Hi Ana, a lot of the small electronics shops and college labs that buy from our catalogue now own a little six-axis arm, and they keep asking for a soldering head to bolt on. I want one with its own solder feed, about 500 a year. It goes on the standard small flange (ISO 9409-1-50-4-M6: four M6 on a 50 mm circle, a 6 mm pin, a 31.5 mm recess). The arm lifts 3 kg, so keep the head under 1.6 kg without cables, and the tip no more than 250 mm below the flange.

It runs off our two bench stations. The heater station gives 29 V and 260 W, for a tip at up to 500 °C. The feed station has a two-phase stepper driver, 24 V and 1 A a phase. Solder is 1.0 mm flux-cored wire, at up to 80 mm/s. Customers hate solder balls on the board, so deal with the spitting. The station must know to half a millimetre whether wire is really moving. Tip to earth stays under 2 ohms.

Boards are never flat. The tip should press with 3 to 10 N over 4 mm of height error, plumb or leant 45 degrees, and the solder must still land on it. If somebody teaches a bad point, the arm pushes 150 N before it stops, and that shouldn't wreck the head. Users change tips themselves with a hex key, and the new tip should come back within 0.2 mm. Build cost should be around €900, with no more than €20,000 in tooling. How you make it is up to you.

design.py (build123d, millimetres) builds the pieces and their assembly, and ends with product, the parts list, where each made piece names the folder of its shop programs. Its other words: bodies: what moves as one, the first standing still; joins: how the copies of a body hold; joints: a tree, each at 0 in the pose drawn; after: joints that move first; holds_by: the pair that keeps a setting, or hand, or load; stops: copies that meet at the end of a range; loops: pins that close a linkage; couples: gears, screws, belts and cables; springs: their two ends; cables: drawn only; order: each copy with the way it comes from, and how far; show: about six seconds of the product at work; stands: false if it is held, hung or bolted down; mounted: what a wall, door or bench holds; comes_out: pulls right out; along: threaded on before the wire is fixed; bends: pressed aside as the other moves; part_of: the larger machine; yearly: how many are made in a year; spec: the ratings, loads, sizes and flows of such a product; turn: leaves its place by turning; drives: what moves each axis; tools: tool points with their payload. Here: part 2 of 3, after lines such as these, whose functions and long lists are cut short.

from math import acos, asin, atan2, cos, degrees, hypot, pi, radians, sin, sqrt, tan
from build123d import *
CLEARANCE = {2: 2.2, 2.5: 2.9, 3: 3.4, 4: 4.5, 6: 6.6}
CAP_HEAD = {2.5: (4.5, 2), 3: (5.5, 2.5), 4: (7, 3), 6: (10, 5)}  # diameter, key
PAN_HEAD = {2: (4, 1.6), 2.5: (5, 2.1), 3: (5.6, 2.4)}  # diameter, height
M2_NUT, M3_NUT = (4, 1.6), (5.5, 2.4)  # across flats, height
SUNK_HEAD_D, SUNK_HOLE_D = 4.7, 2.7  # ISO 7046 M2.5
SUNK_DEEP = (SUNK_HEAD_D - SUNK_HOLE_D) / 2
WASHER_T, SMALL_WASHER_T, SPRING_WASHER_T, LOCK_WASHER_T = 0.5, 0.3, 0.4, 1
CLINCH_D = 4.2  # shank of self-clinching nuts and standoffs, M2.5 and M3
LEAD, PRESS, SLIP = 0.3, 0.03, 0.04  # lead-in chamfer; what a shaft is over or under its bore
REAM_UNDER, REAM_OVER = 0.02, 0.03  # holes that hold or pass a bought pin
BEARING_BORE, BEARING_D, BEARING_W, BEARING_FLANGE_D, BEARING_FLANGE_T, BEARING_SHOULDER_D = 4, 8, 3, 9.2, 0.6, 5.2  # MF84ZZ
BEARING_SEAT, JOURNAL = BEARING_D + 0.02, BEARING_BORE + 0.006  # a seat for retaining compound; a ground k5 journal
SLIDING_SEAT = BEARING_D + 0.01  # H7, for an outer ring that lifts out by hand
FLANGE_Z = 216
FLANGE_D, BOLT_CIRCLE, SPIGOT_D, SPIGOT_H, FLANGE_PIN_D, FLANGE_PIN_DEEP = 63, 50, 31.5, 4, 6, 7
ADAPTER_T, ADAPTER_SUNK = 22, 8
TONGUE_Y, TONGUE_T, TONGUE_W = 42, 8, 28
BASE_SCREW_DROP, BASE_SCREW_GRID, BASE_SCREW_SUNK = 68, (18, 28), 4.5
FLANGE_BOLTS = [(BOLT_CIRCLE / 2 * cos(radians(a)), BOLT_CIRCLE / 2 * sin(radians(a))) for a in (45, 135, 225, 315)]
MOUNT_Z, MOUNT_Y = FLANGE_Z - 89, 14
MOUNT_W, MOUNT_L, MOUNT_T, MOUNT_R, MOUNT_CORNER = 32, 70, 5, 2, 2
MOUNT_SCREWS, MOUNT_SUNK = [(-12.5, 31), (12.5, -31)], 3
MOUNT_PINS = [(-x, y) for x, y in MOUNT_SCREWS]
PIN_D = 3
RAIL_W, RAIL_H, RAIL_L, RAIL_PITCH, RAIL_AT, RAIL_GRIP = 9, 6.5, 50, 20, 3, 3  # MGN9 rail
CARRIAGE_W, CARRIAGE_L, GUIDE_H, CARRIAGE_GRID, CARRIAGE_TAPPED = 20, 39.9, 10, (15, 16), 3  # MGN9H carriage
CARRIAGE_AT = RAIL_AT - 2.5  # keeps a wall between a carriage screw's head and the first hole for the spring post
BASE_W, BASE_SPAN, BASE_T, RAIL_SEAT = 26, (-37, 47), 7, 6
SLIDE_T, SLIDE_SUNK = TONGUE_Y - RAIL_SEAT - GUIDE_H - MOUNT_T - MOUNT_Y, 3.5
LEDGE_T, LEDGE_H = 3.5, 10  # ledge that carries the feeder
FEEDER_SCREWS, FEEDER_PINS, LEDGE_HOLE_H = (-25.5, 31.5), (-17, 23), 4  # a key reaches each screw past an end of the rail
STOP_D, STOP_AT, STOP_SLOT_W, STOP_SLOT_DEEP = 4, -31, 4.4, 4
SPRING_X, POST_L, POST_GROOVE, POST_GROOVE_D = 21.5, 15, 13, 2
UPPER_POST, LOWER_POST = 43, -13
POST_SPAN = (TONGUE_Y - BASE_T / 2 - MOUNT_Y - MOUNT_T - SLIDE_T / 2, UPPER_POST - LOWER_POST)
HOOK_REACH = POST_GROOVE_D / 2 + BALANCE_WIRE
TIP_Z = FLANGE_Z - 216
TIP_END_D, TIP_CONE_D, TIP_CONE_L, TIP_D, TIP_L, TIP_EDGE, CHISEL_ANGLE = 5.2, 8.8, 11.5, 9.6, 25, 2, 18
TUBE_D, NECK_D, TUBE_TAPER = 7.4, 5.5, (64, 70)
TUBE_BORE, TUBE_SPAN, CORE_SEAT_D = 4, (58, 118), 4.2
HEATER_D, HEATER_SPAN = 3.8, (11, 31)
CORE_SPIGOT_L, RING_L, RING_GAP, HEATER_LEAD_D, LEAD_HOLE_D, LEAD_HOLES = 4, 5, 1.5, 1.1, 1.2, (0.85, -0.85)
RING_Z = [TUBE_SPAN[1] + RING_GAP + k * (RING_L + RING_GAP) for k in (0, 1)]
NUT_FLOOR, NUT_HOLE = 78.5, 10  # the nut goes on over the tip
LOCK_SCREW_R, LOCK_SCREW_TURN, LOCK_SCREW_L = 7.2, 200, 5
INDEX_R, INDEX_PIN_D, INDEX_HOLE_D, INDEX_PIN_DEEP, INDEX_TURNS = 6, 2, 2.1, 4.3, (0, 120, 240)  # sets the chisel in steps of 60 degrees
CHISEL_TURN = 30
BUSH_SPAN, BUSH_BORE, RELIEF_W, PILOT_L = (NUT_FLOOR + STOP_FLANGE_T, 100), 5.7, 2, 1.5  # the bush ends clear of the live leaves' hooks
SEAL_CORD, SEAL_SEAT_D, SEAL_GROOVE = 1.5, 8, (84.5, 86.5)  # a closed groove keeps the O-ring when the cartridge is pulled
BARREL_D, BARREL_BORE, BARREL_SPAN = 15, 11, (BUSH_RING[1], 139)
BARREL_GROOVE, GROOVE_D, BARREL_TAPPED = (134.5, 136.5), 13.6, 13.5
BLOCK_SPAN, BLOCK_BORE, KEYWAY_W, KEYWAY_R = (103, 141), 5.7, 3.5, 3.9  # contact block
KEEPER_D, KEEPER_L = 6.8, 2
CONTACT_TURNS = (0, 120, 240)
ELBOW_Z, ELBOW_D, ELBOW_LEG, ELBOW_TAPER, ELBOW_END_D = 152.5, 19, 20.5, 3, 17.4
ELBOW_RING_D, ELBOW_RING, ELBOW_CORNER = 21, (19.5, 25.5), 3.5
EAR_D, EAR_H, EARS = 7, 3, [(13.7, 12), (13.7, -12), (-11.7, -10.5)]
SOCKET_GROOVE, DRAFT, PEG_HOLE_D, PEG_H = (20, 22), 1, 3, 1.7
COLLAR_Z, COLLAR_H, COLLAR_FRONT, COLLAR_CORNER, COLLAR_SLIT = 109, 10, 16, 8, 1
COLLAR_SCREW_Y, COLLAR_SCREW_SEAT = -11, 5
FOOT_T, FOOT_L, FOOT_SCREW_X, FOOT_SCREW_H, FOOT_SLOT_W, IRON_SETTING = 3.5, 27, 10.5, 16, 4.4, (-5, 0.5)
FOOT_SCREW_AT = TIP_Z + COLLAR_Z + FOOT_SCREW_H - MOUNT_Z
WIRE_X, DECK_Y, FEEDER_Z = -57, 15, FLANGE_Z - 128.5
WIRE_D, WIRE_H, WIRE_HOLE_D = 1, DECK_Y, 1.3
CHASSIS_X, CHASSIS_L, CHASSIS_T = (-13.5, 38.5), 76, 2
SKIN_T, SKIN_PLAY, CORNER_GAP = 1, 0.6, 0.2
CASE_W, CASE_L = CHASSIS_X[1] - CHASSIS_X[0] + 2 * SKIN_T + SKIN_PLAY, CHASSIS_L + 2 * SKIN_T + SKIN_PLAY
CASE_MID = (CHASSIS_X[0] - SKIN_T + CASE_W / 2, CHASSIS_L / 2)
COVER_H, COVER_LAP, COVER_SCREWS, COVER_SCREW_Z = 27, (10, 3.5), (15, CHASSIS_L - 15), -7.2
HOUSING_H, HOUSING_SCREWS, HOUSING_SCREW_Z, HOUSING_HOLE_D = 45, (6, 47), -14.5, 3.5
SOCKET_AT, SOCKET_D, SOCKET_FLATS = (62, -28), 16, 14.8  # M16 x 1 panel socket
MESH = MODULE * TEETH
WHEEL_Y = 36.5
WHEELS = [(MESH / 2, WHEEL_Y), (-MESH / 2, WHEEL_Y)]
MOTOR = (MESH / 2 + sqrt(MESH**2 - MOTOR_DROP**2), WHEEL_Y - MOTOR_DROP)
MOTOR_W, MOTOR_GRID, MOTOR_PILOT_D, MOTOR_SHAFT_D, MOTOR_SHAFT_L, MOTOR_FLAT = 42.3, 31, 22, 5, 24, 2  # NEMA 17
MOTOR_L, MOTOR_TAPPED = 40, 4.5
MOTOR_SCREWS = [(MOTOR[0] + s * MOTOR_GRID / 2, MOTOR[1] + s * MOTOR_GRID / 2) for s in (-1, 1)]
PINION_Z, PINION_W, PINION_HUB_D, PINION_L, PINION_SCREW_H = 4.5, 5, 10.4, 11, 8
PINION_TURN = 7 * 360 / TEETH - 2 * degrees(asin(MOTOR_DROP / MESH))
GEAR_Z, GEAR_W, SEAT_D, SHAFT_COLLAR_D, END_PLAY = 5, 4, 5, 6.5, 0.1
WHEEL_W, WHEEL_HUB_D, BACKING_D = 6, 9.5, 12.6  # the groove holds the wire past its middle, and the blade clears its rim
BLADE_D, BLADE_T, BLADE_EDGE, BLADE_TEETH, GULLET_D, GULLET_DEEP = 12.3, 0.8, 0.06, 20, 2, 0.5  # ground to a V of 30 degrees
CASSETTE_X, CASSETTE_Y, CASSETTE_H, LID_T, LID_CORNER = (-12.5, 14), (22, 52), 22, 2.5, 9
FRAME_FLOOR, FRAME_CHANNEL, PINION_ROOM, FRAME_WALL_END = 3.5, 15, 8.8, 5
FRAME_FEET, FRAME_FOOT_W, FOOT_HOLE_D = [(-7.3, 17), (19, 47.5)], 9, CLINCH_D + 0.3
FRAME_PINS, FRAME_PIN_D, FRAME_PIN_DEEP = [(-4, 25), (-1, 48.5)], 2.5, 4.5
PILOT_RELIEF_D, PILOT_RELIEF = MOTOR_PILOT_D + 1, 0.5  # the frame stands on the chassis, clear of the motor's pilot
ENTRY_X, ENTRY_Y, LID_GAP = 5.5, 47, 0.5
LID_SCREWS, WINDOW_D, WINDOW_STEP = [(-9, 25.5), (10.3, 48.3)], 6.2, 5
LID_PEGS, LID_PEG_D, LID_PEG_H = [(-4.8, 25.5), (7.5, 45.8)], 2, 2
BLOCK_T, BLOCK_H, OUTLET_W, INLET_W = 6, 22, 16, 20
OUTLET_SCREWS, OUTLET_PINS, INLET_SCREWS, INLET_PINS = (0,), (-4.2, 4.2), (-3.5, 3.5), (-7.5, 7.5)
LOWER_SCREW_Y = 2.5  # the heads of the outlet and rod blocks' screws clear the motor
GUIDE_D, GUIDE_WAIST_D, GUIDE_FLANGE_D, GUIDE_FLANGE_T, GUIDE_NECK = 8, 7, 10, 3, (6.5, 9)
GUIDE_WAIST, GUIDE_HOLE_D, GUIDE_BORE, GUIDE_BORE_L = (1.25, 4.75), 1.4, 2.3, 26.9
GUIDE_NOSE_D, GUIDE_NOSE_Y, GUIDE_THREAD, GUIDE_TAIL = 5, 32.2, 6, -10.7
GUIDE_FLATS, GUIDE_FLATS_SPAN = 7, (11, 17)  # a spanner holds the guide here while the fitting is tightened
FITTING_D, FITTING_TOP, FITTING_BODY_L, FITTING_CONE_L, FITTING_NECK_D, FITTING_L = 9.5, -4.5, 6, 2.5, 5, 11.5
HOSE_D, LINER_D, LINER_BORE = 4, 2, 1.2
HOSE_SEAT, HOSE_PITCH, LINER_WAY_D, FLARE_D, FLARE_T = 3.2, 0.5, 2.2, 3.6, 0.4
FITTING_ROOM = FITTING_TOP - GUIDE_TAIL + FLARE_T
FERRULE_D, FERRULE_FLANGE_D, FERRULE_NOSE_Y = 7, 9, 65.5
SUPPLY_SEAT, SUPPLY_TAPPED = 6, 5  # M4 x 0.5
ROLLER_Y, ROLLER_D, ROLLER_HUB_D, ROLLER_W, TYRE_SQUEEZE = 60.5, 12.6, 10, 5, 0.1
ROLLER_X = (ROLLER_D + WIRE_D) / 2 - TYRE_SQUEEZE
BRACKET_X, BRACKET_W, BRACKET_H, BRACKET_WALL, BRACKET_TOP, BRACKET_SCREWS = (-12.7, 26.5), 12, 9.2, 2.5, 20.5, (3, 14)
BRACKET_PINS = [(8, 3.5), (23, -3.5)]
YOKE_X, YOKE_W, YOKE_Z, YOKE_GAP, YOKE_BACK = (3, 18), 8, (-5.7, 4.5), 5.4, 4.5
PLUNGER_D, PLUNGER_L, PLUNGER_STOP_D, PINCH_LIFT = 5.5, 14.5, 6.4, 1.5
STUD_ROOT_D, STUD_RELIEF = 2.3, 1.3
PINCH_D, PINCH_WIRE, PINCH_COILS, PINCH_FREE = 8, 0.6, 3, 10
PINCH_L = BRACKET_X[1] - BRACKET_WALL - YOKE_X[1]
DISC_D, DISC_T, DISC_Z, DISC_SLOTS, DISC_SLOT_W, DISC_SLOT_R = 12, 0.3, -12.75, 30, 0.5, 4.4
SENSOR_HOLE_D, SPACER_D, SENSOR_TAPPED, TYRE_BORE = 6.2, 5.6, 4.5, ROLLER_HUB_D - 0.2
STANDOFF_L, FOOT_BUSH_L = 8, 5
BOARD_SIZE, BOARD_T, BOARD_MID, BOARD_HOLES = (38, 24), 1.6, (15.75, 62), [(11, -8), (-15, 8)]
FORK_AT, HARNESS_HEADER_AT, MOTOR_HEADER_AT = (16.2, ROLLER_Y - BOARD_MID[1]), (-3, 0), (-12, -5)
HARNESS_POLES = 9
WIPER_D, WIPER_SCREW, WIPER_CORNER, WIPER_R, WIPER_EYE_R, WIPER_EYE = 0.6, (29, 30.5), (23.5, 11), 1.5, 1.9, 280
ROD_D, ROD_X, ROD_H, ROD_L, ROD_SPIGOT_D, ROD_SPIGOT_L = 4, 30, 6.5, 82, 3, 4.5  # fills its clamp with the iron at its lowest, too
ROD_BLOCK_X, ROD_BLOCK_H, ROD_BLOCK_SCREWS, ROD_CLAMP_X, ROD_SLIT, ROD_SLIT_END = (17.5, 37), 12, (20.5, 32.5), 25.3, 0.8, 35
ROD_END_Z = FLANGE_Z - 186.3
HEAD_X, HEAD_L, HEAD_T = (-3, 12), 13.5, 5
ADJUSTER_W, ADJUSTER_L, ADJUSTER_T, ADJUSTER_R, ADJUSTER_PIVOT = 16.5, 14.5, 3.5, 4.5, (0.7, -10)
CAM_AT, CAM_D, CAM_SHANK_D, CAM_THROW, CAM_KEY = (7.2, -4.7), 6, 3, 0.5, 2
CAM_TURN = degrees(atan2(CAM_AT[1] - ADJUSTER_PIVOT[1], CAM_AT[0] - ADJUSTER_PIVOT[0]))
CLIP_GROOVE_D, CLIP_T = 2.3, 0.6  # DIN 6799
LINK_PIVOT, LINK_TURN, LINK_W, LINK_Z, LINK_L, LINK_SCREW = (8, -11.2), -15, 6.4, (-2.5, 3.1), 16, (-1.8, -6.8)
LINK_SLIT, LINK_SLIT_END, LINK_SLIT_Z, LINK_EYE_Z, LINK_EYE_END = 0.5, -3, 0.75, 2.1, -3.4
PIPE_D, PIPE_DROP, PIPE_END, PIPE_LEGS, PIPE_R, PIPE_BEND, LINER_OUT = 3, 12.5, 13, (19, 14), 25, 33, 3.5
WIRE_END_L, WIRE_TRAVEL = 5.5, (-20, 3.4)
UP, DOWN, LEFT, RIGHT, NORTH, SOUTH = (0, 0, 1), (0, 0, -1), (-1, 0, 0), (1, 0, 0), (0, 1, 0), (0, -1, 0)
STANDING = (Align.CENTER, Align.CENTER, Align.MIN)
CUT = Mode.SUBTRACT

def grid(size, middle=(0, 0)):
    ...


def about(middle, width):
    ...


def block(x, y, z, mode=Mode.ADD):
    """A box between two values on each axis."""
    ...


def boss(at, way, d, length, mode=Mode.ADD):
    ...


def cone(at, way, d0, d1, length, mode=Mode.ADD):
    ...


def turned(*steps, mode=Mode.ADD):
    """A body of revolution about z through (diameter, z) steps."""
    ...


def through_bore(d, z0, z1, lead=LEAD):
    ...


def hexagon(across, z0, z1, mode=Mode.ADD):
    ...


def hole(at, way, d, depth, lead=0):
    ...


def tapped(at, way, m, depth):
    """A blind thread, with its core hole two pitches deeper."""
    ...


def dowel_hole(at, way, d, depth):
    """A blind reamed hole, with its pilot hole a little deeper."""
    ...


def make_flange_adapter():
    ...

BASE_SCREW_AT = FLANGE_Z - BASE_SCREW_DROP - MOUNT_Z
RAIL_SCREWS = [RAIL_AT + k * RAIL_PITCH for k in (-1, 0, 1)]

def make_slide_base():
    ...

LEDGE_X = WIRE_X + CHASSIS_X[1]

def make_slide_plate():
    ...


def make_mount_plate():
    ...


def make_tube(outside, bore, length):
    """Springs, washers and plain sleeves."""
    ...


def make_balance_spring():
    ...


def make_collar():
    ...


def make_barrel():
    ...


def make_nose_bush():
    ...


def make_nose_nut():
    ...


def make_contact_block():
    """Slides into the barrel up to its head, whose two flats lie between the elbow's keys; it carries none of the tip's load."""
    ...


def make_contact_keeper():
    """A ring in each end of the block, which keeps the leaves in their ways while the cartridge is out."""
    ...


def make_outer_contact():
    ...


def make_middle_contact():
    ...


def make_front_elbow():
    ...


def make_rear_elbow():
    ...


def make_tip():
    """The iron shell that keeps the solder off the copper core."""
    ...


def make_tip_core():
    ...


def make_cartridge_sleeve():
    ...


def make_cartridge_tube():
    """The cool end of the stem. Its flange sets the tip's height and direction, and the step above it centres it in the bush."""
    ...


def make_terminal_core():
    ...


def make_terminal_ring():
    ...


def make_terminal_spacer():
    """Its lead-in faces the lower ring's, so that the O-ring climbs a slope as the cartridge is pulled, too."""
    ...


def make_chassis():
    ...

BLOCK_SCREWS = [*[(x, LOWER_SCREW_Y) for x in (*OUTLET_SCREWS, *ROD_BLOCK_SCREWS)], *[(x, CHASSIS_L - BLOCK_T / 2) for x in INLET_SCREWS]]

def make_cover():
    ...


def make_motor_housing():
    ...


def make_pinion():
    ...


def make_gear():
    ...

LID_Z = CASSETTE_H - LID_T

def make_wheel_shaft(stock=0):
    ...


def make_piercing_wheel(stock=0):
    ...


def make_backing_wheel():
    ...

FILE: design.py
def make_cassette_frame():
    (x0, x1), (y0, y1) = CASSETTE_X, CASSETTE_Y
    channel = about(WHEEL_Y, FRAME_CHANNEL)
    with BuildPart() as p:
        with BuildSketch() as floor:
            Polygon((x0, FRAME_FEET[0][1] - 4), (x0 + FRAME_FOOT_W, FRAME_FEET[0][1] - 4), (x0 + FRAME_FOOT_W, y0), (FRAME_WALL_END, y0),
                    (FRAME_WALL_END, channel[0]), (x1, MOTOR[1] + PINION_ROOM),
                    (x1, y1 - FRAME_FOOT_W), (FRAME_FEET[1][0] + 4, y1 - FRAME_FOOT_W), (FRAME_FEET[1][0] + 4, y1), (x0, y1), align=None)
            fillet([v for v in floor.vertices() if v.Y < y0 + 0.1 and v.X < 0 or v.Y > WHEEL_Y and v.X > x1 - 0.1 or abs(v.Y - channel[0]) < 0.1], 2.8)
        extrude(amount=FRAME_FLOOR)
        block((x0, FRAME_WALL_END), (y0, channel[0]), (0, LID_Z))
        block(CASSETTE_X, (channel[1], y1), (0, LID_Z))
        with BuildSketch(Plane.XY.offset(LID_Z)) as entry:
            with Locations((x0, ENTRY_Y)):
                Rectangle(ENTRY_X - x0, y1 - ENTRY_Y, align=Align.MIN)
            fillet(entry.vertices().group_by(Axis.X)[-1].sort_by(Axis.Y)[0], 1)
        extrude(amount=LID_T)
        for x, y in WHEELS:
            hole((x, y, FRAME_FLOOR), DOWN, SLIDING_SEAT, FRAME_FLOOR, 0.2)
        hole((*MOTOR, 0), UP, PILOT_RELIEF_D, PILOT_RELIEF)
        for x, y in FRAME_FEET:
            hole((x, y, 0), UP, FOOT_HOLE_D, FRAME_FLOOR)
        for x, y in LID_SCREWS:
            tapped((x, y, LID_Z), DOWN, 2.5, 6.5)
        for x, y in FRAME_PINS:
            dowel_hole((x, y, 0), UP, FRAME_PIN_D, FRAME_PIN_DEEP)
        for x, y in LID_PEGS:
            dowel_hole((x, y, LID_Z), DOWN, LID_PEG_D + REAM_UNDER + REAM_OVER, LID_PEG_H + 0.5)
        hole((0, y0, WIRE_H), NORTH, GUIDE_NOSE_D, channel[0] - y0, LEAD)
        hole((0, y1, WIRE_H), SOUTH, WIRE_HOLE_D, y1 - channel[1], 1)
    return p.part


def make_cassette_lid():
    (x0, x1), (y0, y1) = CASSETTE_X, CASSETTE_Y
    notch = (ENTRY_X + LID_GAP, ENTRY_Y - LID_GAP)
    with BuildPart() as p:
        with BuildSketch() as outline:
            Polygon((x0, y0), (x1 - LID_CORNER, y0), (x1, y0 + LID_CORNER), (x1, y1), (notch[0], y1), notch, (x0, notch[1]), align=None)
            fillet(outline.vertices().sort_by_distance((*notch, 0))[0], 1.6)
            with Locations([(0, WHEEL_Y + s * WINDOW_STEP) for s in (-1, 1)]):
                Circle(WINDOW_D / 2, mode=CUT)
        extrude(amount=LID_T)
        for x, y in WHEELS:
            hole((x, y, 0), UP, SLIDING_SEAT, LID_T, 0.2)
        for x, y in LID_PEGS:
            boss((x, y, 0), DOWN, LID_PEG_D, LID_PEG_H)
        for x, y in LID_SCREWS:
            hole((x, y, LID_T), DOWN, SUNK_HOLE_D, LID_T, SUNK_DEEP)
    return p.part


def wiper_path():
    """The earth wiper's middle line: hook end, the two ends of its eye, its corner, and the tip that lies on the motor shaft."""
    screw, corner, shaft = Vector(WIPER_SCREW), Vector(WIPER_CORNER), Vector(MOTOR)
    first = (corner - screw).normalized().rotate(Axis.Z, -degrees(asin(WIPER_EYE_R / (corner - screw).length)))
    side = first.rotate(Axis.Z, -90) * WIPER_EYE_R
    touch = (MOTOR_SHAFT_D + WIPER_D) / 2
    second = (shaft - corner).normalized().rotate(Axis.Z, degrees(asin(touch / (shaft - corner).length)))
    hook, eye_start = (screw - (side + first * back).rotate(Axis.Z, WIPER_EYE) for back in (0.5, 0))
    return hook, eye_start, screw - side, corner, corner + second * ((shaft - corner).length + 1.5)


def make_earth_wiper():
    hook, eye_start, eye_end, corner, tip = wiper_path()
    with BuildPart() as p:
        with BuildLine():
            Line(hook, eye_start)
            TangentArc(eye_start, eye_end, tangent=eye_start - hook)
            FilletPolyline(eye_end, corner, tip, radius=WIPER_R)
        with BuildSketch(Plane(hook, z_dir=eye_start - hook)):
            Circle(WIPER_D / 2)
        sweep()
    return p.part


# ---------------------------------------------------------------- wire guides
def make_guide_block(width, bore, screws, pins, screw_y=BLOCK_T / 2):
    with BuildPart() as p:
        block(about(0, width), (0, BLOCK_T), (0, BLOCK_H))
        hole((0, 0, WIRE_H), NORTH, bore, BLOCK_T, LEAD)
        hole((0, BLOCK_T, WIRE_H), SOUTH, bore, BLOCK_T, LEAD)
        hole((0, BLOCK_T / 2, BLOCK_H), DOWN, 3, BLOCK_H - WIRE_H)
        for x in screws:
            tapped((x, screw_y, 0), UP, 2.5, 5.5)
        for x in pins:
            dowel_hole((x, BLOCK_T / 2, 0), UP, FRAME_PIN_D, FRAME_PIN_DEEP)
    return p.part


def make_inlet_block():
    return make_guide_block(INLET_W, FERRULE_D, INLET_SCREWS, INLET_PINS)


def make_outlet_block():
    return make_guide_block(OUTLET_W, GUIDE_D, OUTLET_SCREWS, OUTLET_PINS, LOWER_SCREW_Y)


FERRULE_TOP = (CHASSIS_L + CASE_L) / 2


def make_inlet_ferrule():
    d = FERRULE_D - SLIP
    with BuildPart() as p:
        turned((2.6, FERRULE_NOSE_Y), (d, CHASSIS_L - BLOCK_T - 1), (d, CHASSIS_L), (FERRULE_FLANGE_D, CHASSIS_L), (FERRULE_FLANGE_D, FERRULE_TOP))
        hole((0, 0, FERRULE_TOP), DOWN, HOSE_D, SUPPLY_TAPPED, LEAD)  # the 4 mm supply tube screws in, and takes the thread
        hole((0, 0, FERRULE_TOP), DOWN, HOSE_D - HOSE_PITCH, SUPPLY_SEAT)
        cone((0, 0, FERRULE_TOP - SUPPLY_SEAT), DOWN, HOSE_D - HOSE_PITCH, WIRE_HOLE_D, 0.65, CUT)
        hole((0, 0, FERRULE_NOSE_Y), UP, WIRE_HOLE_D, FERRULE_TOP - FERRULE_NOSE_Y)
    return p.part


def make_outlet_guide():
    d, nose, root = GUIDE_D - SLIP, GUIDE_NOSE_D - 0.2, GUIDE_THREAD - 1.4
    flange = -GUIDE_FLANGE_T
    with BuildPart() as p:
        turned((root, GUIDE_TAIL), (root, GUIDE_TAIL + PILOT_L), (GUIDE_THREAD, GUIDE_TAIL + PILOT_L + 0.7), (GUIDE_THREAD, flange),
               (GUIDE_FLANGE_D, flange), (GUIDE_FLANGE_D, 0), (d, 0),
               *[step for a, b in (GUIDE_WAIST, GUIDE_NECK) for step in ((d, a), (GUIDE_WAIST_D, a), (GUIDE_WAIST_D, b), (d, b))],
               (d, CASSETTE_Y[0] - 0.5), (nose, CASSETTE_Y[0] - 0.5), (nose, WHEEL_Y - FRAME_CHANNEL / 2), (2.4, GUIDE_NOSE_Y))
        hole((0, 0, GUIDE_TAIL), UP, GUIDE_BORE, GUIDE_BORE_L)
        hole((0, 0, GUIDE_NOSE_Y), DOWN, GUIDE_HOLE_D, GUIDE_NOSE_Y - GUIDE_TAIL, 0.2)
        for side in (-1, 1):
            block(about(side * GUIDE_FLATS, GUIDE_FLATS), about(0, GUIDE_D), GUIDE_FLATS_SPAN, CUT)
    return p.part


def make_outlet_fitting():
    """Clamps the liner's flare against the outlet guide; the clear tube is screwed into its neck."""
    with BuildPart() as p:
        turned((FITTING_NECK_D, -FITTING_L), (FITTING_NECK_D, -FITTING_BODY_L - FITTING_CONE_L), (FITTING_D, -FITTING_BODY_L),
               (FITTING_D, -LEAD), (FITTING_D - 2 * LEAD, 0))
        hole((0, 0, 0), DOWN, GUIDE_THREAD, FITTING_ROOM - 1.6)
        hole((0, 0, 0), DOWN, GUIDE_THREAD - 1, FITTING_ROOM)
        hole((0, 0, 0), DOWN, LINER_WAY_D, FITTING_L)
        hole((0, 0, -FITTING_L), UP, HOSE_D, HOSE_SEAT)
        hole((0, 0, -FITTING_L), UP, HOSE_D - HOSE_PITCH, HOSE_SEAT + 1.6 * HOSE_PITCH)
    return p.part


# ---------------------------------------------------------------- wire sensor
def make_roller_bracket():
    x0, x1 = BRACKET_X
    with BuildPart() as p:
        block(BRACKET_X, about(0, BRACKET_W), (0, BRACKET_H))
        fillet(p.edges().filter_by(Axis.Z).group_by(Axis.X)[0], 3)
        block((x1 - BRACKET_WALL, x1), about(0, BRACKET_W), (0, BRACKET_TOP))
        hole((-ROLLER_X, 0, BRACKET_H), DOWN, BEARING_SEAT, BRACKET_H, 0.2)
        hole((-ROLLER_X, 0, 0), UP, BEARING_FLANGE_D + 0.3, BEARING_FLANGE_T)
        hole((x1, 0, WIRE_H), LEFT, PLUNGER_D, BRACKET_WALL)
        for x in BRACKET_SCREWS:
            tapped((x, 0, 0), UP, 3, 6)
        for x, y in BRACKET_PINS:
            dowel_hole((x, y, 0), UP, FRAME_PIN_D, FRAME_PIN_DEEP)
    return p.part


def make_yoke():
    x0, x1 = YOKE_X
    with BuildPart() as p:
        block(YOKE_X, about(0, YOKE_W), YOKE_Z)
        block((x0, x1 - YOKE_BACK), about(0, YOKE_W), about(0, YOKE_GAP), CUT)
        hole((ROLLER_X, 0, 0), UP, CLEARANCE[2], YOKE_Z[1])
        hole((ROLLER_X, 0, 0), DOWN, 2, -YOKE_Z[0])
        hole((x1, 0, 0), LEFT, 3, YOKE_BACK)
    return p.part


def make_plunger():
    d, stud, stop = PLUNGER_D - SLIP, YOKE_BACK, PINCH_L - PINCH_LIFT
    with BuildPart() as p:
        turned((STUD_ROOT_D, -stud), (3, 0.35 - stud), (3, -STUD_RELIEF), (STUD_ROOT_D, -STUD_RELIEF), (STUD_ROOT_D, 0),
               (PLUNGER_STOP_D, 0), (PLUNGER_STOP_D, stop), (d, stop), (d, PLUNGER_L - LEAD), (d - 2 * LEAD, PLUNGER_L))
    return p.part


def make_pinch_spring():
    return make_tube(PINCH_D, PINCH_D - 2 * PINCH_WIRE, PINCH_L)


def make_roller():
    with BuildPart() as p:
        turned((ROLLER_HUB_D, 0), (ROLLER_HUB_D, ROLLER_W - LEAD), (ROLLER_HUB_D - 2 * LEAD, ROLLER_W))
        through_bore(BEARING_BORE, 0, ROLLER_W, 0.2)
    return p.part


def make_tyre():
    return make_tube(ROLLER_D, TYRE_BORE, ROLLER_W)


def make_roller_axle():
    return make_tube(BEARING_BORE - SLIP, CLEARANCE[2] - 0.1, YOKE_GAP - 0.02)


def make_sensor_shaft(stock=0):
    d, z0, collar, seat = BEARING_BORE - SLIP, DISC_Z + DISC_T, BRACKET_H + BEARING_FLANGE_T, WIRE_H - ROLLER_W / 2
    z1 = seat + ROLLER_W - 0.2
    with BuildPart() as p:
        turned((d - 0.2, z0), (d, z0 + LEAD), (d, -LEAD), (JOURNAL + stock, 0), (JOURNAL + stock, collar), (BEARING_SHOULDER_D, collar),
               (BEARING_SHOULDER_D, seat), (d, seat), (d, z1 - LEAD), (d - 0.4, z1))
        tapped((0, 0, z0), UP, 2, SENSOR_TAPPED)
        tapped((0, 0, z1), DOWN, 2, SENSOR_TAPPED)
    return p.part


def make_sensor_spacer():
    return make_tube(SPACER_D, BEARING_BORE + 0.1, -DISC_Z - DISC_T - END_PLAY)


def make_slotted_disc():
    with BuildPart() as p:
        with BuildSketch():
            Circle(DISC_D / 2)
            Circle(CLEARANCE[2] / 2, mode=CUT)
            with PolarLocations(DISC_D / 2, DISC_SLOTS):
                SlotOverall(DISC_D - 2 * DISC_SLOT_R, DISC_SLOT_W, mode=CUT)
        extrude(amount=DISC_T)
    return p.part


def make_sensor_board():
    with BuildPart() as p:
        with BuildSketch():
            Rectangle(*BOARD_SIZE)
            with Locations(BOARD_HOLES):
                Circle(1.6, mode=CUT)
        extrude(amount=BOARD_T)
    return p.part


# ---------------------------------------------------------------- nozzle
def make_rod_block():
    y = BLOCK_T / 2
    with BuildPart() as p:
        block(ROD_BLOCK_X, (0, BLOCK_T), (0, ROD_BLOCK_H))
        hole((ROD_X, 0, ROD_H), NORTH, ROD_D + REAM_OVER, BLOCK_T, LEAD)
        block((ROD_BLOCK_X[0], ROD_SLIT_END), (0, BLOCK_T), about(ROD_H, ROD_SLIT), CUT)
        hole((ROD_CLAMP_X, y, ROD_H), UP, CLEARANCE[3], ROD_BLOCK_H)
        hole((ROD_CLAMP_X, y, 0), UP, 3, ROD_H)
        hole((ROD_BLOCK_SCREWS[0], LOWER_SCREW_Y, 0), UP, 2.5, ROD_H)
        hole((ROD_BLOCK_SCREWS[0], LOWER_SCREW_Y, ROD_H), UP, CLEARANCE[2.5], ROD_BLOCK_H)
        tapped((ROD_BLOCK_SCREWS[1], LOWER_SCREW_Y, 0), UP, 2.5, 3.7)
    return p.part


def make_nozzle_rod(stock=0):
    spigot, d = ROD_SPIGOT_D + PRESS + stock, ROD_D + stock
    with BuildPart() as p:
        turned((spigot - 2 * LEAD, -ROD_SPIGOT_L), (spigot, LEAD - ROD_SPIGOT_L), (spigot, 0), (d, 0), (d, ROD_L - LEAD), (d - 2 * LEAD, ROD_L))
    return p.part


def make_rod_head():
    with BuildPart() as p:
        block(HEAD_X, (-HEAD_L, 0), about(0, HEAD_T))
        fillet([e for e in p.edges().filter_by(Axis.Z) if e.center().X > 0 or e.center().Y < -1], 3.5)
        dowel_hole((0, 0, 0), SOUTH, ROD_SPIGOT_D + REAM_UNDER, ROD_SPIGOT_L + 0.5)
        hole((*ADJUSTER_PIVOT, HEAD_T / 2), DOWN, 3, HEAD_T)
        hole((*CAM_AT, HEAD_T / 2), DOWN, CAM_SHANK_D, HEAD_T, LEAD)
    return p.part


def make_adjuster_plate():
    x0, x1 = HEAD_X[0], HEAD_X[0] + ADJUSTER_W
    with BuildPart() as p:
        with BuildSketch() as outline:
            Polygon((x0, 0), (x0, 1 - ADJUSTER_L), (x1, -ADJUSTER_L), (x1, 0), align=None)
            fillet(outline.vertices().group_by(Axis.X)[-1], ADJUSTER_R)
            fillet(outline.vertices().group_by(Axis.X)[0].sort_by(Axis.Y)[0], ADJUSTER_PIVOT[0] - x0)
            with Locations(CAM_AT):
                SlotCenterToCenter(2 * CAM_THROW + 0.2, CAM_D, rotation=CAM_TURN, mode=CUT)
        extrude(amount=ADJUSTER_T)
        hole((*ADJUSTER_PIVOT, 0), UP, 3.2, ADJUSTER_T)
        hole((*LINK_PIVOT, 0), UP, 3, ADJUSTER_T)
    return p.part


def make_eccentric():
    d, groove, top = CAM_SHANK_D - SLIP, (-HEAD_T - 0.7, -HEAD_T), ADJUSTER_T - 0.2
    with BuildPart() as p:
        turned((d - 2 * LEAD, groove[0] - 1.3), (d, groove[0] - 1), (d, groove[0]), (CLIP_GROOVE_D, groove[0]), (CLIP_GROOVE_D, groove[1]), (d, groove[1]), (d, 0))
        boss((CAM_THROW, 0, 0), UP, CAM_D - 0.06, top)
        with Locations((CAM_THROW, 0, top)):
            Cylinder(CAM_KEY / 2, 4, mode=CUT)
        with BuildSketch(Plane.XY.offset(top)):
            with Locations((CAM_THROW, 0)):
                RegularPolygon(CAM_KEY / 2 + 0.02, 6, major_radius=False)
        extrude(amount=-1.5, mode=CUT)
    return p.part


def make_nozzle_link():
    x, y = LINK_SCREW
    with BuildPart() as p:
        with BuildSketch(Plane.XY.offset(LINK_Z[0])):
            SlotCenterPoint((x / 2, y / 2), (0, 0), LINK_W)
            with Locations((x, y)):
                Rectangle(LINK_W, LINK_L + y, align=(Align.CENTER, Align.MAX))
        extrude(amount=LINK_Z[1] - LINK_Z[0])
        block(about(0, 2 * LINK_W), (LINK_EYE_END, LINK_W), (LINK_EYE_Z, LINK_Z[1]), CUT)
        hole((x - LINK_W / 2, -PIPE_DROP, 0), RIGHT, PIPE_D + REAM_OVER, LINK_W, LEAD)
        block(about(0, 2 * LINK_W), (-LINK_L, LINK_SLIT_END), about(LINK_SLIT_Z, LINK_SLIT), CUT)
        hole((0, 0, LINK_EYE_Z), DOWN, 3.2, LINK_EYE_Z - LINK_Z[0])
        hole((x, y, LINK_SLIT_Z), UP, CLEARANCE[3], LINK_Z[1] - LINK_SLIT_Z)
        hole((x, y, LINK_SLIT_Z), DOWN, 3, LINK_SLIT_Z - LINK_Z[0])
    return p.part


def make_bent_tube(outside, bore, proud):
    with BuildPart() as p:
        with BuildLine():
            nozzle = Line((proud, 0), (-PIPE_LEGS[0], 0))
            bend = JernArc(nozzle @ 1, nozzle % 1, PIPE_R, -PIPE_BEND)
            Line(bend @ 1, bend @ 1 + (bend % 1) * PIPE_LEGS[1])
        with BuildSketch(Plane.YZ.offset(proud)):
            Circle(outside / 2)
            Circle(bore / 2, mode=CUT)
        sweep()
    return p.part


def make_guide_pipe():
    return make_bent_tube(PIPE_D, LINER_WAY_D, 0)


# ---------------------------------------------------------------- bought parts
def make_liner():
    return make_bent_tube(LINER_D, LINER_BORE, LINER_OUT)


def make_liner_flare():
    end = FITTING_TOP - FITTING_L
    with BuildPart() as p:
        turned((LINER_D, end), (LINER_D, GUIDE_TAIL - FLARE_T), (FLARE_D, GUIDE_TAIL - FLARE_T), (FLARE_D, GUIDE_TAIL))
        hole((0, 0, GUIDE_TAIL), DOWN, LINER_BORE, GUIDE_TAIL - end, (GUIDE_BORE - LINER_BORE) / 2)
    return p.part


def shank(m, length, top=0):
    turned((0.76 * m, -length), (m, 0.12 * m - length), (m, top))


def cross_recess(m, top):
    for size in ((m, m / 4), (m / 4, m)):
        block(about(0, size[0]), about(0, size[1]), (top - 0.45 * m, top), CUT)


def make_cap_screw(m, length):
    d, key = CAP_HEAD[m]
    with BuildPart() as p:
        turned((d, 0), (d, 0.9 * m), (0.9 * d, m))
        shank(m, length)
        hexagon(key, 0.45 * m, m, CUT)
    return p.part


def make_pan_screw(m, length):
    d, h = PAN_HEAD[m]
    with BuildPart() as p:
        turned((d, 0), (d, h))
        fillet(p.edges().group_by(Axis.Z)[-1], h / 2)
        shank(m, length)
        cross_recess(m, h)
    return p.part

def make_sunk_screw(m, length):
    with BuildPart() as p:
        turned((m, (m - SUNK_HEAD_D) / 2), (SUNK_HEAD_D, 0))
        shank(m, length, (m - SUNK_HEAD_D) / 2)
        cross_recess(0.9 * m, 0)
    return p.part


def make_set_screw(m, length):
    with BuildPart() as p:
        shank(m, length)
        hexagon(m / 2, -1.2, 0, CUT)
    return p.part


def make_nut(m, across, height):
    with BuildPart() as p:
        hexagon(across, 0, height)
        turned((0.98 * across, 0), (1.16 * across, 0.15 * height), (1.16 * across, 0.85 * height), (0.98 * across, height), mode=Mode.INTERSECT)
        hole((0, 0, 0), UP, m, height)
    return p.part


def make_clinch_nut(m):
    with BuildPart() as p:
        turned((CLINCH_D, -0.9), (CLINCH_D, 0), (6.3, 0), (6.3, 1.5))
        hole((0, 0, -0.9), UP, m, 2.4)
    return p.part


def make_dowel(d, length):
    with BuildPart() as p:
        turned((0.8 * d, 0), (d, d / 10), (d, length - d / 10), (0.8 * d, length))
    return p.part


def make_clip():
    with BuildPart() as p:
        with BuildSketch():
            Circle(3)
            Circle(CLIP_GROOVE_D / 2, mode=CUT)
            Rectangle(3, 0.85 * CLIP_GROOVE_D, align=(Align.MIN, Align.CENTER), mode=CUT)
        extrude(amount=CLIP_T)
    return p.part


def make_seal():
    with BuildPart() as p:
        Torus((NECK_D + SEAL_CORD) / 2, SEAL_CORD / 2)
    return p.part


def make_bearing_outer():
    """The flange stands on z = 0, the ring below it."""
    with BuildPart() as p:
        turned((BEARING_D, BEARING_FLANGE_T - BEARING_W), (BEARING_D, 0), (BEARING_FLANGE_D, 0), (BEARING_FLANGE_D, BEARING_FLANGE_T))
        hole((0, 0, BEARING_FLANGE_T), DOWN, BEARING_SHOULDER_D + 0.04, BEARING_W)
        hole((0, 0, BEARING_FLANGE_T), DOWN, BEARING_D - 1, 0.3)
        hole((0, 0, BEARING_FLANGE_T - BEARING_W), UP, BEARING_D - 1, 0.3)
    return p.part


def make_bearing_inner():
    with BuildPart() as p:
        boss((0, 0, BEARING_FLANGE_T), DOWN, BEARING_SHOULDER_D, BEARING_W)
        hole((0, 0, BEARING_FLANGE_T), DOWN, BEARING_BORE, BEARING_W)
    return p.part


def make_rail():
    with BuildPart() as p:
        block(about(0, RAIL_W), about(RAIL_AT, RAIL_L), (0, RAIL_H))
        for x in about(0, RAIL_W):
            block(about(x, 1.6), about(RAIL_AT, RAIL_L), (3.8, 5.4), CUT)
        for y in RAIL_SCREWS:
            hole((0, y, RAIL_H), DOWN, 3.5, RAIL_H)
            hole((0, y, RAIL_H), DOWN, 6, RAIL_H - RAIL_GRIP)
    return p.part


def make_carriage():
    along = about(0, CARRIAGE_L)
    with BuildPart() as p:
        block(about(0, CARRIAGE_W), along, (2, GUIDE_H))
        block(about(0, RAIL_W + 0.06), along, (0, RAIL_H + 0.03), CUT)
        for x in about(0, RAIL_W):
            block(about(x, 1.54), along, (3.83, 5.37))
        for x, y in grid(CARRIAGE_GRID):
            hole((x, y, GUIDE_H), DOWN, 3, CARRIAGE_TAPPED)
    return p.part


def make_spring_post():
    groove = about(POST_GROOVE, 1)
    with BuildPart() as p:
        turned((2.3, 0), (3, 0.35), (3, groove[0]), (POST_GROOVE_D, groove[0]), (POST_GROOVE_D, groove[1]), (3, groove[1]), (3, POST_L))
    return p.part


def make_motor_stator():
    with BuildPart() as p:
        for z0, z1, corner in ((-MOTOR_L, 9 - MOTOR_L, 4), (9 - MOTOR_L, -8, 6), (-8, 0, 4)):
            with BuildSketch(Plane.XY.offset(z0)) as section:
                Rectangle(MOTOR_W, MOTOR_W)
                chamfer(section.vertices(), corner)
            extrude(amount=z1 - z0)
        boss((0, 0, 0), UP, MOTOR_PILOT_D, 2)
        hole((0, 0, 2), DOWN, MOTOR_SHAFT_D + SLIP, MOTOR_L)
        hole((0, 0, -9), DOWN, 26.4, MOTOR_L - 18)
        hole((0, 0, 2), DOWN, 13, 0.5)
        with BuildSketch(Plane.XY.offset(2)):
            for turn in range(15, 360, 90):
                SlotArc(Edge.make_circle(8.5, start_angle=turn, end_angle=turn + 45), 2)
        extrude(amount=-0.5, mode=CUT)
        for x, y in grid((MOTOR_GRID, MOTOR_GRID)):
            hole((x, y, 0), DOWN, 3, MOTOR_TAPPED)
    return p.part


def make_motor_rotor():
    with BuildPart() as p:
        turned((MOTOR_SHAFT_D, 3 - MOTOR_L), (MOTOR_SHAFT_D, MOTOR_SHAFT_L - LEAD), (MOTOR_SHAFT_D - 2 * LEAD, MOTOR_SHAFT_L))
        boss((0, 0, -9.05), DOWN, 26, MOTOR_L - 18.1)
        hole((0, 0, MOTOR_SHAFT_L), DOWN, 1.6, 2, LEAD)
        with Locations(Rot(0, 0, PINION_TURN)):
            block((MOTOR_FLAT, MOTOR_SHAFT_D), about(0, MOTOR_SHAFT_D), (MOTOR_SHAFT_L - 15, MOTOR_SHAFT_L), CUT)
    return p.part


def make_light_fork():
    with BuildPart() as p:
        block((-2.8, 2.8), (-2.2, 2.2), (0, 6))
        block((-0.8, 2.8), (-2.2, 2.2), (2, 4), CUT)
    return p.part


def make_header(pins):
    with BuildPart() as p:
        block(about(0, 4.5), about(0, 2 * pins + 1.9), (0, 6))
        block(about(0, 3.4), about(0, 2 * pins + 0.9), (1.5, 6), CUT)
        block((0, 3), about(0, 2 * pins - 3), (2.5, 6), CUT)
    return p.part


def make_lead_plug(pins):
    with BuildPart() as p:
        block(about(0, 3.44), about(0, 2 * pins + 0.94), (1.5, 6))
        block((0, 2.25), about(0, 2 * pins - 3.2), (2.6, 6))
        block(about(0, 4.5), about(0, 2 * pins + 1.8), (6, 8))
    return p.part


def make_feeder_socket():
    with BuildPart() as p:
        with BuildSketch():
            Circle(SOCKET_D / 2)
            Rectangle(2 * SOCKET_D, SOCKET_FLATS, mode=Mode.INTERSECT)
        extrude(amount=-6)
        turned((19, 0), (19, 1.6), (SOCKET_D, 1.6), (SOCKET_D, 8))
        hole((0, 0, 8), DOWN, 13, 7, LEAD)
        block((5.7, 6.6), (-0.7, 0.7), (1, 7))
        with Locations((0, 0, -10)):
            Cylinder(0.8, 4, align=STANDING)
            with PolarLocations(4, HARNESS_POLES - 1):
                Cylinder(0.8, 4, align=STANDING)
    return p.part


def make_feeder_plug():
    with BuildPart() as p:
        turned((20, 5), (21.5, 5.8), (21.5, 12.2), (20, 13), (18.5, 13), (18.5, 27.5), (17.5, 28), (10, 28), (10, 35))
        with Locations((0, 0, 5)):
            with PolarLocations(10.9, 36):
                Box(0.7, 0.7, 8, rotation=(0, 0, 45), align=STANDING, mode=CUT)
        hole((0, 0, 5), UP, SOCKET_D, 3)
        boss((0, 0, 1.2), UP, 12.8, 7)
        block((5.5, 6.6), (-0.8, 0.8), (1, 7.2), CUT)
        block(about(0, 15), (-2, 2), about(32, 4.5))
        for x in about(0, 11.4):
            boss((x, -3, 32), NORTH, 2, 5)
            boss((x, 2, 32), NORTH, 3.4, 1.6)
            block(about(x, 0.6), (3, 3.6), about(32, 4), CUT)
        boss((-8, 0, 16), LEFT, 3, 1.8)
        hole((0, 0, 35), DOWN, 7.5, 7)
    return p.part


def make_iron_socket():
    (g0, g1), end, d, play = SOCKET_GROOVE, ELBOW_RING[1], BARREL_D - SLIP, 0.15
    with BuildPart() as p:
        turned((d, 14), (d, g0), (GROOVE_D, g0), (GROOVE_D, g1), (d, g1), (d, end + play), (18, end + play), (18, end + 2), (14, end + 2),
               (14, end + 6), (13, end + 6), (13, end + 8), (14, end + 8), (14, end + 11), (13, end + 12))
        for side in (-1, 1):
            hole((0, side * BARREL_D / 2, (g0 + g1) / 2), (0, -side, 0), PEG_HOLE_D, PEG_H + 0.3)
        with Locations((0, 0, 10)):
            with PolarLocations(3.5, 3):
                Cylinder(1.2, 4, align=STANDING)
    return p.part


def make_iron_plug():
    with BuildPart() as p:
        grooves = [step for z in (7, 9.5, 12, 14.5) for step in ((20.6, z), (19.8, z + 0.4), (20.6, z + 0.8))]
        turned((19, 0), (19.8, 0.4), *grooves, (20.6, 18.5), (19.4, 18.5), (16, 32), (13.5, 32), (13.5, 34), (15, 34), (15, 41), (13, 41), (14.5, 43), (14.5, 46))
        turned((14.1, 0), (14.1, 4.05), (13.2, 4.05), (13.2, 5.9), (14.1, 5.9), (14.1, 10.2), mode=CUT)
        boss((8.5, -4, 37.5), LEFT, 2.5, 17)
        boss((-8, -4, 37.5), LEFT, 4.5, 2)
        boss((3, 0, 37.5), SOUTH, 5, 8.5)
        block(about(3, 0.7), (-8.5, -7.7), about(37.5, 3), CUT)
        block(about(3, 3), (-8.5, -7.7), about(37.5, 0.7), CUT)
        hole((0, 0, 46), DOWN, 11, 7)
    return p.part


def make_heater():
    with BuildPart() as p:
        turned((HEATER_D, HEATER_SPAN[0]), (HEATER_D, HEATER_SPAN[1]))
    return p.part


def make_lead_insulator():
    with BuildPart() as p:
        with BuildSketch(Plane.XY.offset(HEATER_SPAN[1])):
            Circle(HEATER_D / 2)
            with Locations([(0, y) for y in LEAD_HOLES]):
                Circle(LEAD_HOLE_D / 2, mode=CUT)
        extrude(amount=TUBE_SPAN[1] - CORE_SPIGOT_L - HEATER_SPAN[1] - 0.2)
    return p.part


WIRE_SPAN = (FITTING_TOP - FITTING_L + WIRE_TRAVEL[1], FERRULE_TOP)


def make_solder_wire():
    """The straight run of wire through the feeder."""
    with BuildPart() as p:
        turned((WIRE_D, WIRE_SPAN[0]), (WIRE_D, WIRE_SPAN[1]))
        # the row of pricks that the blade leaves is one slit from end to end
        edge, root = (MESH - BLADE_D) / 2, (MESH - WHEEL_HUB_D) / 2
        with BuildSketch(Plane.XY.offset(WIRE_SPAN[0])):
            Polygon((edge, -BLADE_EDGE / 2), (root, -BLADE_T / 2), (root, BLADE_T / 2), (edge, BLADE_EDGE / 2), align=None)
        extrude(amount=WIRE_SPAN[1] - WIRE_SPAN[0], mode=CUT)
    return p.part


def make_wire_end():
    with BuildPart() as p:
        boss((LINER_OUT, 0, 0), LEFT, WIRE_D, WIRE_END_L)
    return p.part


# ---------------------------------------------------------------- places
def facing(x, y, z):
    """A frame whose z points out of the cover face and whose y points up."""
    return Pos(x, y, z) * Rot(90, 0, 0)


FLIP, TO_LEFT, TO_RIGHT, TO_TOP = Rot(180, 0, 0), Rot(0, -90, 0), Rot(0, 90, 0), Rot(-90, 0, 0)
FLANGE = Pos(0, 0, FLANGE_Z)
BASE = facing(0, TONGUE_Y, MOUNT_Z)
SLIDE = facing(0, MOUNT_Y + MOUNT_T + SLIDE_T, MOUNT_Z)
MOUNT = facing(0, MOUNT_Y + MOUNT_T, MOUNT_Z)
POSTS = [BASE * Pos(0, UPPER_POST, BASE_T / 2) * TO_RIGHT, SLIDE * Pos(0, LOWER_POST, SLIDE_T / 2) * TO_RIGHT]
BALANCE = Pos((POSTS[1] * Pos(0, 0, SPRING_X)).position) * Rot(-degrees(atan2(*POST_SPAN)), 0, 90) * Pos(0, 0, -HOOK_REACH)
IRON = Pos(0, 0, TIP_Z)
COLLAR = IRON * Pos(0, 0, COLLAR_Z)
ELBOW = facing(0, 0, TIP_Z + ELBOW_Z)
IRON_PLUG = ELBOW * TO_RIGHT * Rot(0, 0, -90) * Pos(0, 0, ELBOW_RING[1] + 2)
NOSE, CHISEL = IRON * Rot(0, 0, LOCK_SCREW_TURN), IRON * Rot(0, 0, CHISEL_TURN)
CONTACTS = [IRON * Pos(0, 0, sum(BLOCK_SPAN) / 2) * Rot(0, 0, turn) for turn in CONTACT_TURNS]
DECK = facing(WIRE_X, DECK_Y, FEEDER_Z)
WIRE = DECK * Pos(0, 0, WIRE_H) * TO_TOP
ROTOR = DECK * Pos(*MOTOR) * Rot(0, 0, PINION_TURN)
NEAR, FAR = [DECK * Pos(*at) for at in WHEELS]
SENSOR, PINCH = DECK * Pos(-ROLLER_X, ROLLER_Y), DECK * Pos(ROLLER_X, ROLLER_Y)
PLUNGER = DECK * Pos(YOKE_X[1], ROLLER_Y, WIRE_H) * TO_RIGHT
BEARINGS = [NEAR * Pos(0, 0, FRAME_FLOOR), NEAR * Pos(0, 0, LID_Z) * FLIP, FAR * Pos(0, 0, FRAME_FLOOR), FAR * Pos(0, 0, LID_Z) * FLIP,
            SENSOR * Pos(0, 0, BRACKET_H), SENSOR * Pos(0, 0, BEARING_FLANGE_T) * FLIP]
BOARD = DECK * Pos(*BOARD_MID, -STANDOFF_L) * Rot(0, 180, 0)
HARNESS_HEADER, MOTOR_HEADER = BOARD * Pos(*HARNESS_HEADER_AT, BOARD_T), BOARD * Pos(*MOTOR_HEADER_AT, BOARD_T)
SOCKET = DECK * Pos(CHASSIS_X[0] - SKIN_T, *SOCKET_AT) * TO_LEFT * Rot(0, 0, 90)
COVER_SEATS = [DECK * Pos(CHASSIS_X[0] - SKIN_T, y, COVER_SCREW_Z) * TO_LEFT for y in COVER_SCREWS]
HOLDER = facing(WIRE_X + ROD_X, DECK_Y - ROD_H, ROD_END_Z)
CAM = HOLDER * Pos(*CAM_AT, HEAD_T / 2) * Rot(0, 0, CAM_TURN)
LINK = HOLDER * Pos(*LINK_PIVOT, HEAD_T / 2 + ADJUSTER_T - LINK_Z[0]) * Rot(0, 0, LINK_TURN)
PIPE = LINK * Pos(PIPE_END, -PIPE_DROP)
PIPE_RUN = [PIPE * Pos(-PIPE_LEGS[0], PIPE_R) * Rot(0, 0, -turn) * Pos(-back, -PIPE_R) for turn, back in ((PIPE_BEND, PIPE_LEGS[1]), (PIPE_BEND, 0), (0, 0))]

if __name__ == "__main__":
    m3x4, m3x5, m3x6, m3x8, m3x10, m3x12 = [make_cap_screw(3, length) for length in (4, 5, 6, 8, 10, 12)]
    m25x5, m4x8, m4x10, m6x20 = make_cap_screw(2.5, 5), make_cap_screw(4, 8), make_cap_screw(4, 10), make_cap_screw(6, 20)
    pan2x4, pan2x6, pan3x6 = make_pan_screw(2, 4), make_pan_screw(2, 6), make_pan_screw(3, 6)
    washer, spring_washer, m2_washer = make_tube(7, 3.2, WASHER_T), make_tube(6, 3.2, SPRING_WASHER_T), make_tube(5, 2.2, SMALL_WASHER_T)
    lock_washer = make_tube(5.6, 3.1, LOCK_WASHER_T)
    m2_nut, m3_nut, dowel, frame_dowel = make_nut(2, *M2_NUT), make_nut(3, *M3_NUT), make_dowel(PIN_D, 10), make_dowel(FRAME_PIN_D, 6)
    lid_screw, housing_screw, standoff = make_sunk_screw(2.5, 8), make_sunk_screw(2.5, 5), make_tube(CLINCH_D, 3, STANDOFF_L)
    feeder_dowel, housing_nut, foot_bush = make_dowel(PIN_D, 6), make_clinch_nut(2.5), make_tube(CLINCH_D, 3, FOOT_BUSH_L)
    post, outer_contact, gear, wheel_shaft = make_spring_post(), make_outer_contact(), make_gear(), make_wheel_shaft()
    bearing_outer, bearing_inner, roller, tyre = make_bearing_outer(), make_bearing_inner(), make_roller(), make_tyre()

    assembly = Compound(children=[
        FLANGE * make_flange_adapter(),  # Flange adapter-1
        *[FLANGE * Pos(x, y, ADAPTER_SUNK - ADAPTER_T) * FLIP * m6x20 for x, y in FLANGE_BOLTS],  # Flange screw
        FLANGE * Pos(0, BOLT_CIRCLE / 2, -FLANGE_PIN_DEEP) * make_dowel(FLANGE_PIN_D, 12),  # Flange dowel-1
        BASE * make_slide_base(),  # Slide base-1
        *[BASE * Pos(x, BASE_SCREW_AT, -4) * dowel for x in about(0, BASE_SCREW_GRID[0])],  # Base dowel
        *[BASE * Pos(x, y, BASE_SCREW_SUNK - TONGUE_T) * FLIP * m4x10 for x, y in grid(BASE_SCREW_GRID, (0, BASE_SCREW_AT))],  # Base screw
        BASE * Pos(0, 0, RAIL_SEAT) * make_rail(),  # Rail-1
        *[BASE * Pos(0, y, RAIL_SEAT + RAIL_GRIP) * m3x8 for y in RAIL_SCREWS],  # Rail screw
        BASE * Pos(0, CARRIAGE_AT, RAIL_SEAT) * make_carriage(),  # Carriage-1
        SLIDE * make_slide_plate(),  # Slide plate-1
        *[SLIDE * Pos(x, y, SLIDE_T - SLIDE_SUNK) * m3x6 for x, y in grid(CARRIAGE_GRID, (0, CARRIAGE_AT))],  # Carriage screw
        SLIDE * Pos(0, STOP_AT, SLIDE_T - 20.2) * make_dowel(STOP_D, 20),  # Stop pin-1
        *[place * Pos(0, 0, SPRING_X - POST_GROOVE) * post for place in POSTS],  # Spring post
        *[place * Pos(0, 0, width / 2) * m3_nut for place, width in zip(POSTS, (BASE_W, MOUNT_W))],  # Post nut
        BALANCE * make_balance_spring(),  # Balance spring-1
        *[SLIDE * Pos(LEDGE_X + LEDGE_T, y, -LEDGE_HOLE_H) * TO_LEFT * feeder_dowel for y in FEEDER_PINS],  # Feeder dowel
        *[SLIDE * Pos(LEDGE_X + LEDGE_T, y, -LEDGE_HOLE_H) * TO_RIGHT * m3x6 for y in FEEDER_SCREWS],  # Feeder screw

        MOUNT * make_mount_plate(),  # Mount plate-1
        *[MOUNT * Pos(x, y, MOUNT_T - 10.5) * dowel for x, y in MOUNT_PINS],  # Mount dowel
        *[MOUNT * Pos(x, y, MOUNT_T - MOUNT_SUNK) * m3x8 for x, y in MOUNT_SCREWS],  # Mount screw
        *[MOUNT * Pos(x, FOOT_SCREW_AT, MOUNT_T + FOOT_T) * m4x8 for x in (-FOOT_SCREW_X, FOOT_SCREW_X)],  # Foot screw
        COLLAR * make_collar(),  # Collar-1
        COLLAR * Pos(COLLAR_SCREW_SEAT, COLLAR_SCREW_Y, COLLAR_H / 2) * TO_RIGHT * m3x12,  # Collar screw-1
        IRON * make_barrel(),  # Barrel-1
        CHISEL * make_nose_bush(),  # Nose bush-1
        CHISEL * Pos(INDEX_R, 0, BUSH_SPAN[0] + INDEX_PIN_DEEP) * FLIP * make_dowel(INDEX_PIN_D, 6),  # Index pin-1
        IRON * Pos(0, 0, SEAL_GROOVE[1] - SEAL_CORD / 2) * make_seal(),  # Cartridge seal-1
        NOSE * make_nose_nut(),  # Nose nut-1
        NOSE * Pos(LOCK_SCREW_R, 0, NUT_FLOOR - LOCK_SCREW_L) * FLIP * make_cap_screw(2.5, LOCK_SCREW_L),  # Nose lock screw-1
        IRON * make_contact_block(),  # Contact block-1
        *[IRON * Pos(0, 0, z) * make_contact_keeper() for z in (BLOCK_SPAN[0], BLOCK_SPAN[1] - KEEPER_L)],  # Contact keeper
        CONTACTS[0] * Rot(90, 0, 0) * make_middle_contact(),  # Middle contact-1
        CONTACTS[1] * Rot(90, 0, 0) * outer_contact,  # Outer contact-1
        CONTACTS[2] * Rot(-90, 0, 0) * outer_contact,  # Outer contact-2
        ELBOW * make_front_elbow(),  # Front elbow-1
        ELBOW * make_rear_elbow(),  # Rear elbow-1
        *[ELBOW * Pos(x, y, EAR_H) * pan2x6 for x, y in EARS],  # Elbow screw
        *[ELBOW * Pos(x, y, -EAR_H) * m2_nut for x, y in EARS],  # Elbow nut
        ELBOW * TO_RIGHT * Rot(0, 0, -90) * make_iron_socket(),  # Iron socket-1
        IRON_PLUG * make_iron_plug(),  # Iron plug-1
        IRON_PLUG * Pos(0, 0, 39) * make_tube(11, 5.5, 24),  # Iron boot-1
        CHISEL * make_tip(),  # Tip-1
        IRON * make_tip_core(),  # Tip core-1
        IRON * make_heater(),  # Heater-1
        IRON * make_lead_insulator(),  # Lead insulator-1
        IRON * Pos(0, 0, TIP_L) * make_cartridge_sleeve(),  # Cartridge sleeve-1
        CHISEL * make_cartridge_tube(),  # Cartridge tube-1
        IRON * make_terminal_core(),  # Terminal core-1
        *[IRON * Pos(0, 0, z) * make_terminal_ring() for z in RING_Z],  # Terminal ring
        IRON * Pos(0, 0, RING_Z[0] + RING_L) * make_terminal_spacer(),  # Terminal spacer-1

        DECK * make_chassis(),  # Chassis-1
        DECK * Pos(*CASE_MID, COVER_H) * make_cover(),  # Cover-1
        *[place * spring_washer for place in COVER_SEATS],  # Cover washer
        *[place * Pos(0, 0, SPRING_WASHER_T) * m3x4 for place in COVER_SEATS],  # Cover screw
        DECK * Pos(*CASE_MID, -HOUSING_H) * Rot(0, 180, 0) * make_motor_housing(),  # Motor housing-1
        *[DECK * Pos(CHASSIS_X[0] - SKIN_T, y, HOUSING_SCREW_Z) * TO_LEFT * housing_screw for y in HOUSING_SCREWS],  # Housing screw
        *[DECK * Pos(CHASSIS_X[0] + CHASSIS_T, y, HOUSING_SCREW_Z) * TO_RIGHT * housing_nut for y in HOUSING_SCREWS],  # Housing nut
        SOCKET * make_feeder_socket(),  # Feeder socket-1
        SOCKET * Pos(0, 0, -SKIN_T) * FLIP * make_nut(SOCKET_D, 19, 3),  # Socket nut-1
        SOCKET * make_feeder_plug(),  # Feeder plug-1
        SOCKET * Pos(0, 0, 28) * make_tube(7.5, 5, 20),  # Feeder boot-1
        DECK * Pos(*MOTOR, -CHASSIS_T) * make_motor_stator(),  # Motor stator-1
        DECK * Pos(*MOTOR, -CHASSIS_T) * make_motor_rotor(),  # Motor rotor-1
        *[DECK * Pos(x, y) * washer for x, y in MOTOR_SCREWS],  # Washer
        *[DECK * Pos(x, y, WASHER_T) * pan3x6 for x, y in MOTOR_SCREWS],  # Motor screw
        DECK * Pos(*WIPER_SCREW) * washer,  # Washer-3
        DECK * Pos(0, 0, WASHER_T + WIPER_D / 2) * make_earth_wiper(),  # Earth wiper-1
        DECK * Pos(*WIPER_SCREW, WASHER_T + WIPER_D) * washer,  # Washer-4
        DECK * Pos(*WIPER_SCREW, 2 * WASHER_T + WIPER_D) * make_pan_screw(3, 3),  # Wiper screw-1
        ROTOR * Pos(0, 0, PINION_Z) * make_pinion(),  # Pinion-1
        ROTOR * Pos(MOTOR_FLAT + 3, 0, PINION_Z + PINION_SCREW_H) * TO_RIGHT * make_set_screw(3, 3),  # Pinion screw-1
        DECK * make_cassette_frame(),  # Cassette frame-1
        *[DECK * Pos(x, y, FRAME_PIN_DEEP) * FLIP * frame_dowel for x, y in FRAME_PINS],  # Cassette dowel
        *[DECK * Pos(x, y, -CHASSIS_T) * foot_bush for x, y in FRAME_FEET],  # Cassette standoff
        *[DECK * Pos(x, y, FRAME_FLOOR) * m3x5 for x, y in FRAME_FEET],  # Cassette screw
        DECK * Pos(0, 0, LID_Z) * make_cassette_lid(),  # Cassette lid-1
        *[DECK * Pos(x, y, CASSETTE_H) * lid_screw for x, y in LID_SCREWS],  # Lid screw
        *[place * wheel_shaft for place in (NEAR, FAR)],  # Wheel shaft
        *[place * Pos(0, 0, GEAR_Z) * gear for place in (NEAR, FAR)],  # Gear
        NEAR * Pos(0, 0, WIRE_H) * make_piercing_wheel(),  # Piercing wheel-1
        FAR * Pos(0, 0, WIRE_H) * make_backing_wheel(),  # Backing wheel-1
        *[place * bearing_outer for place in BEARINGS],  # Bearing outer
        *[place * bearing_inner for place in BEARINGS],  # Bearing inner
        DECK * Pos(0, CHASSIS_L - BLOCK_T) * make_inlet_block(),  # Inlet block-1
        DECK * make_outlet_block(),  # Outlet block-1
        DECK * make_rod_block(),  # Rod block-1
        *[DECK * Pos(x, y, -CHASSIS_T) * FLIP * m25x5 for x, y in BLOCK_SCREWS],  # Block screw
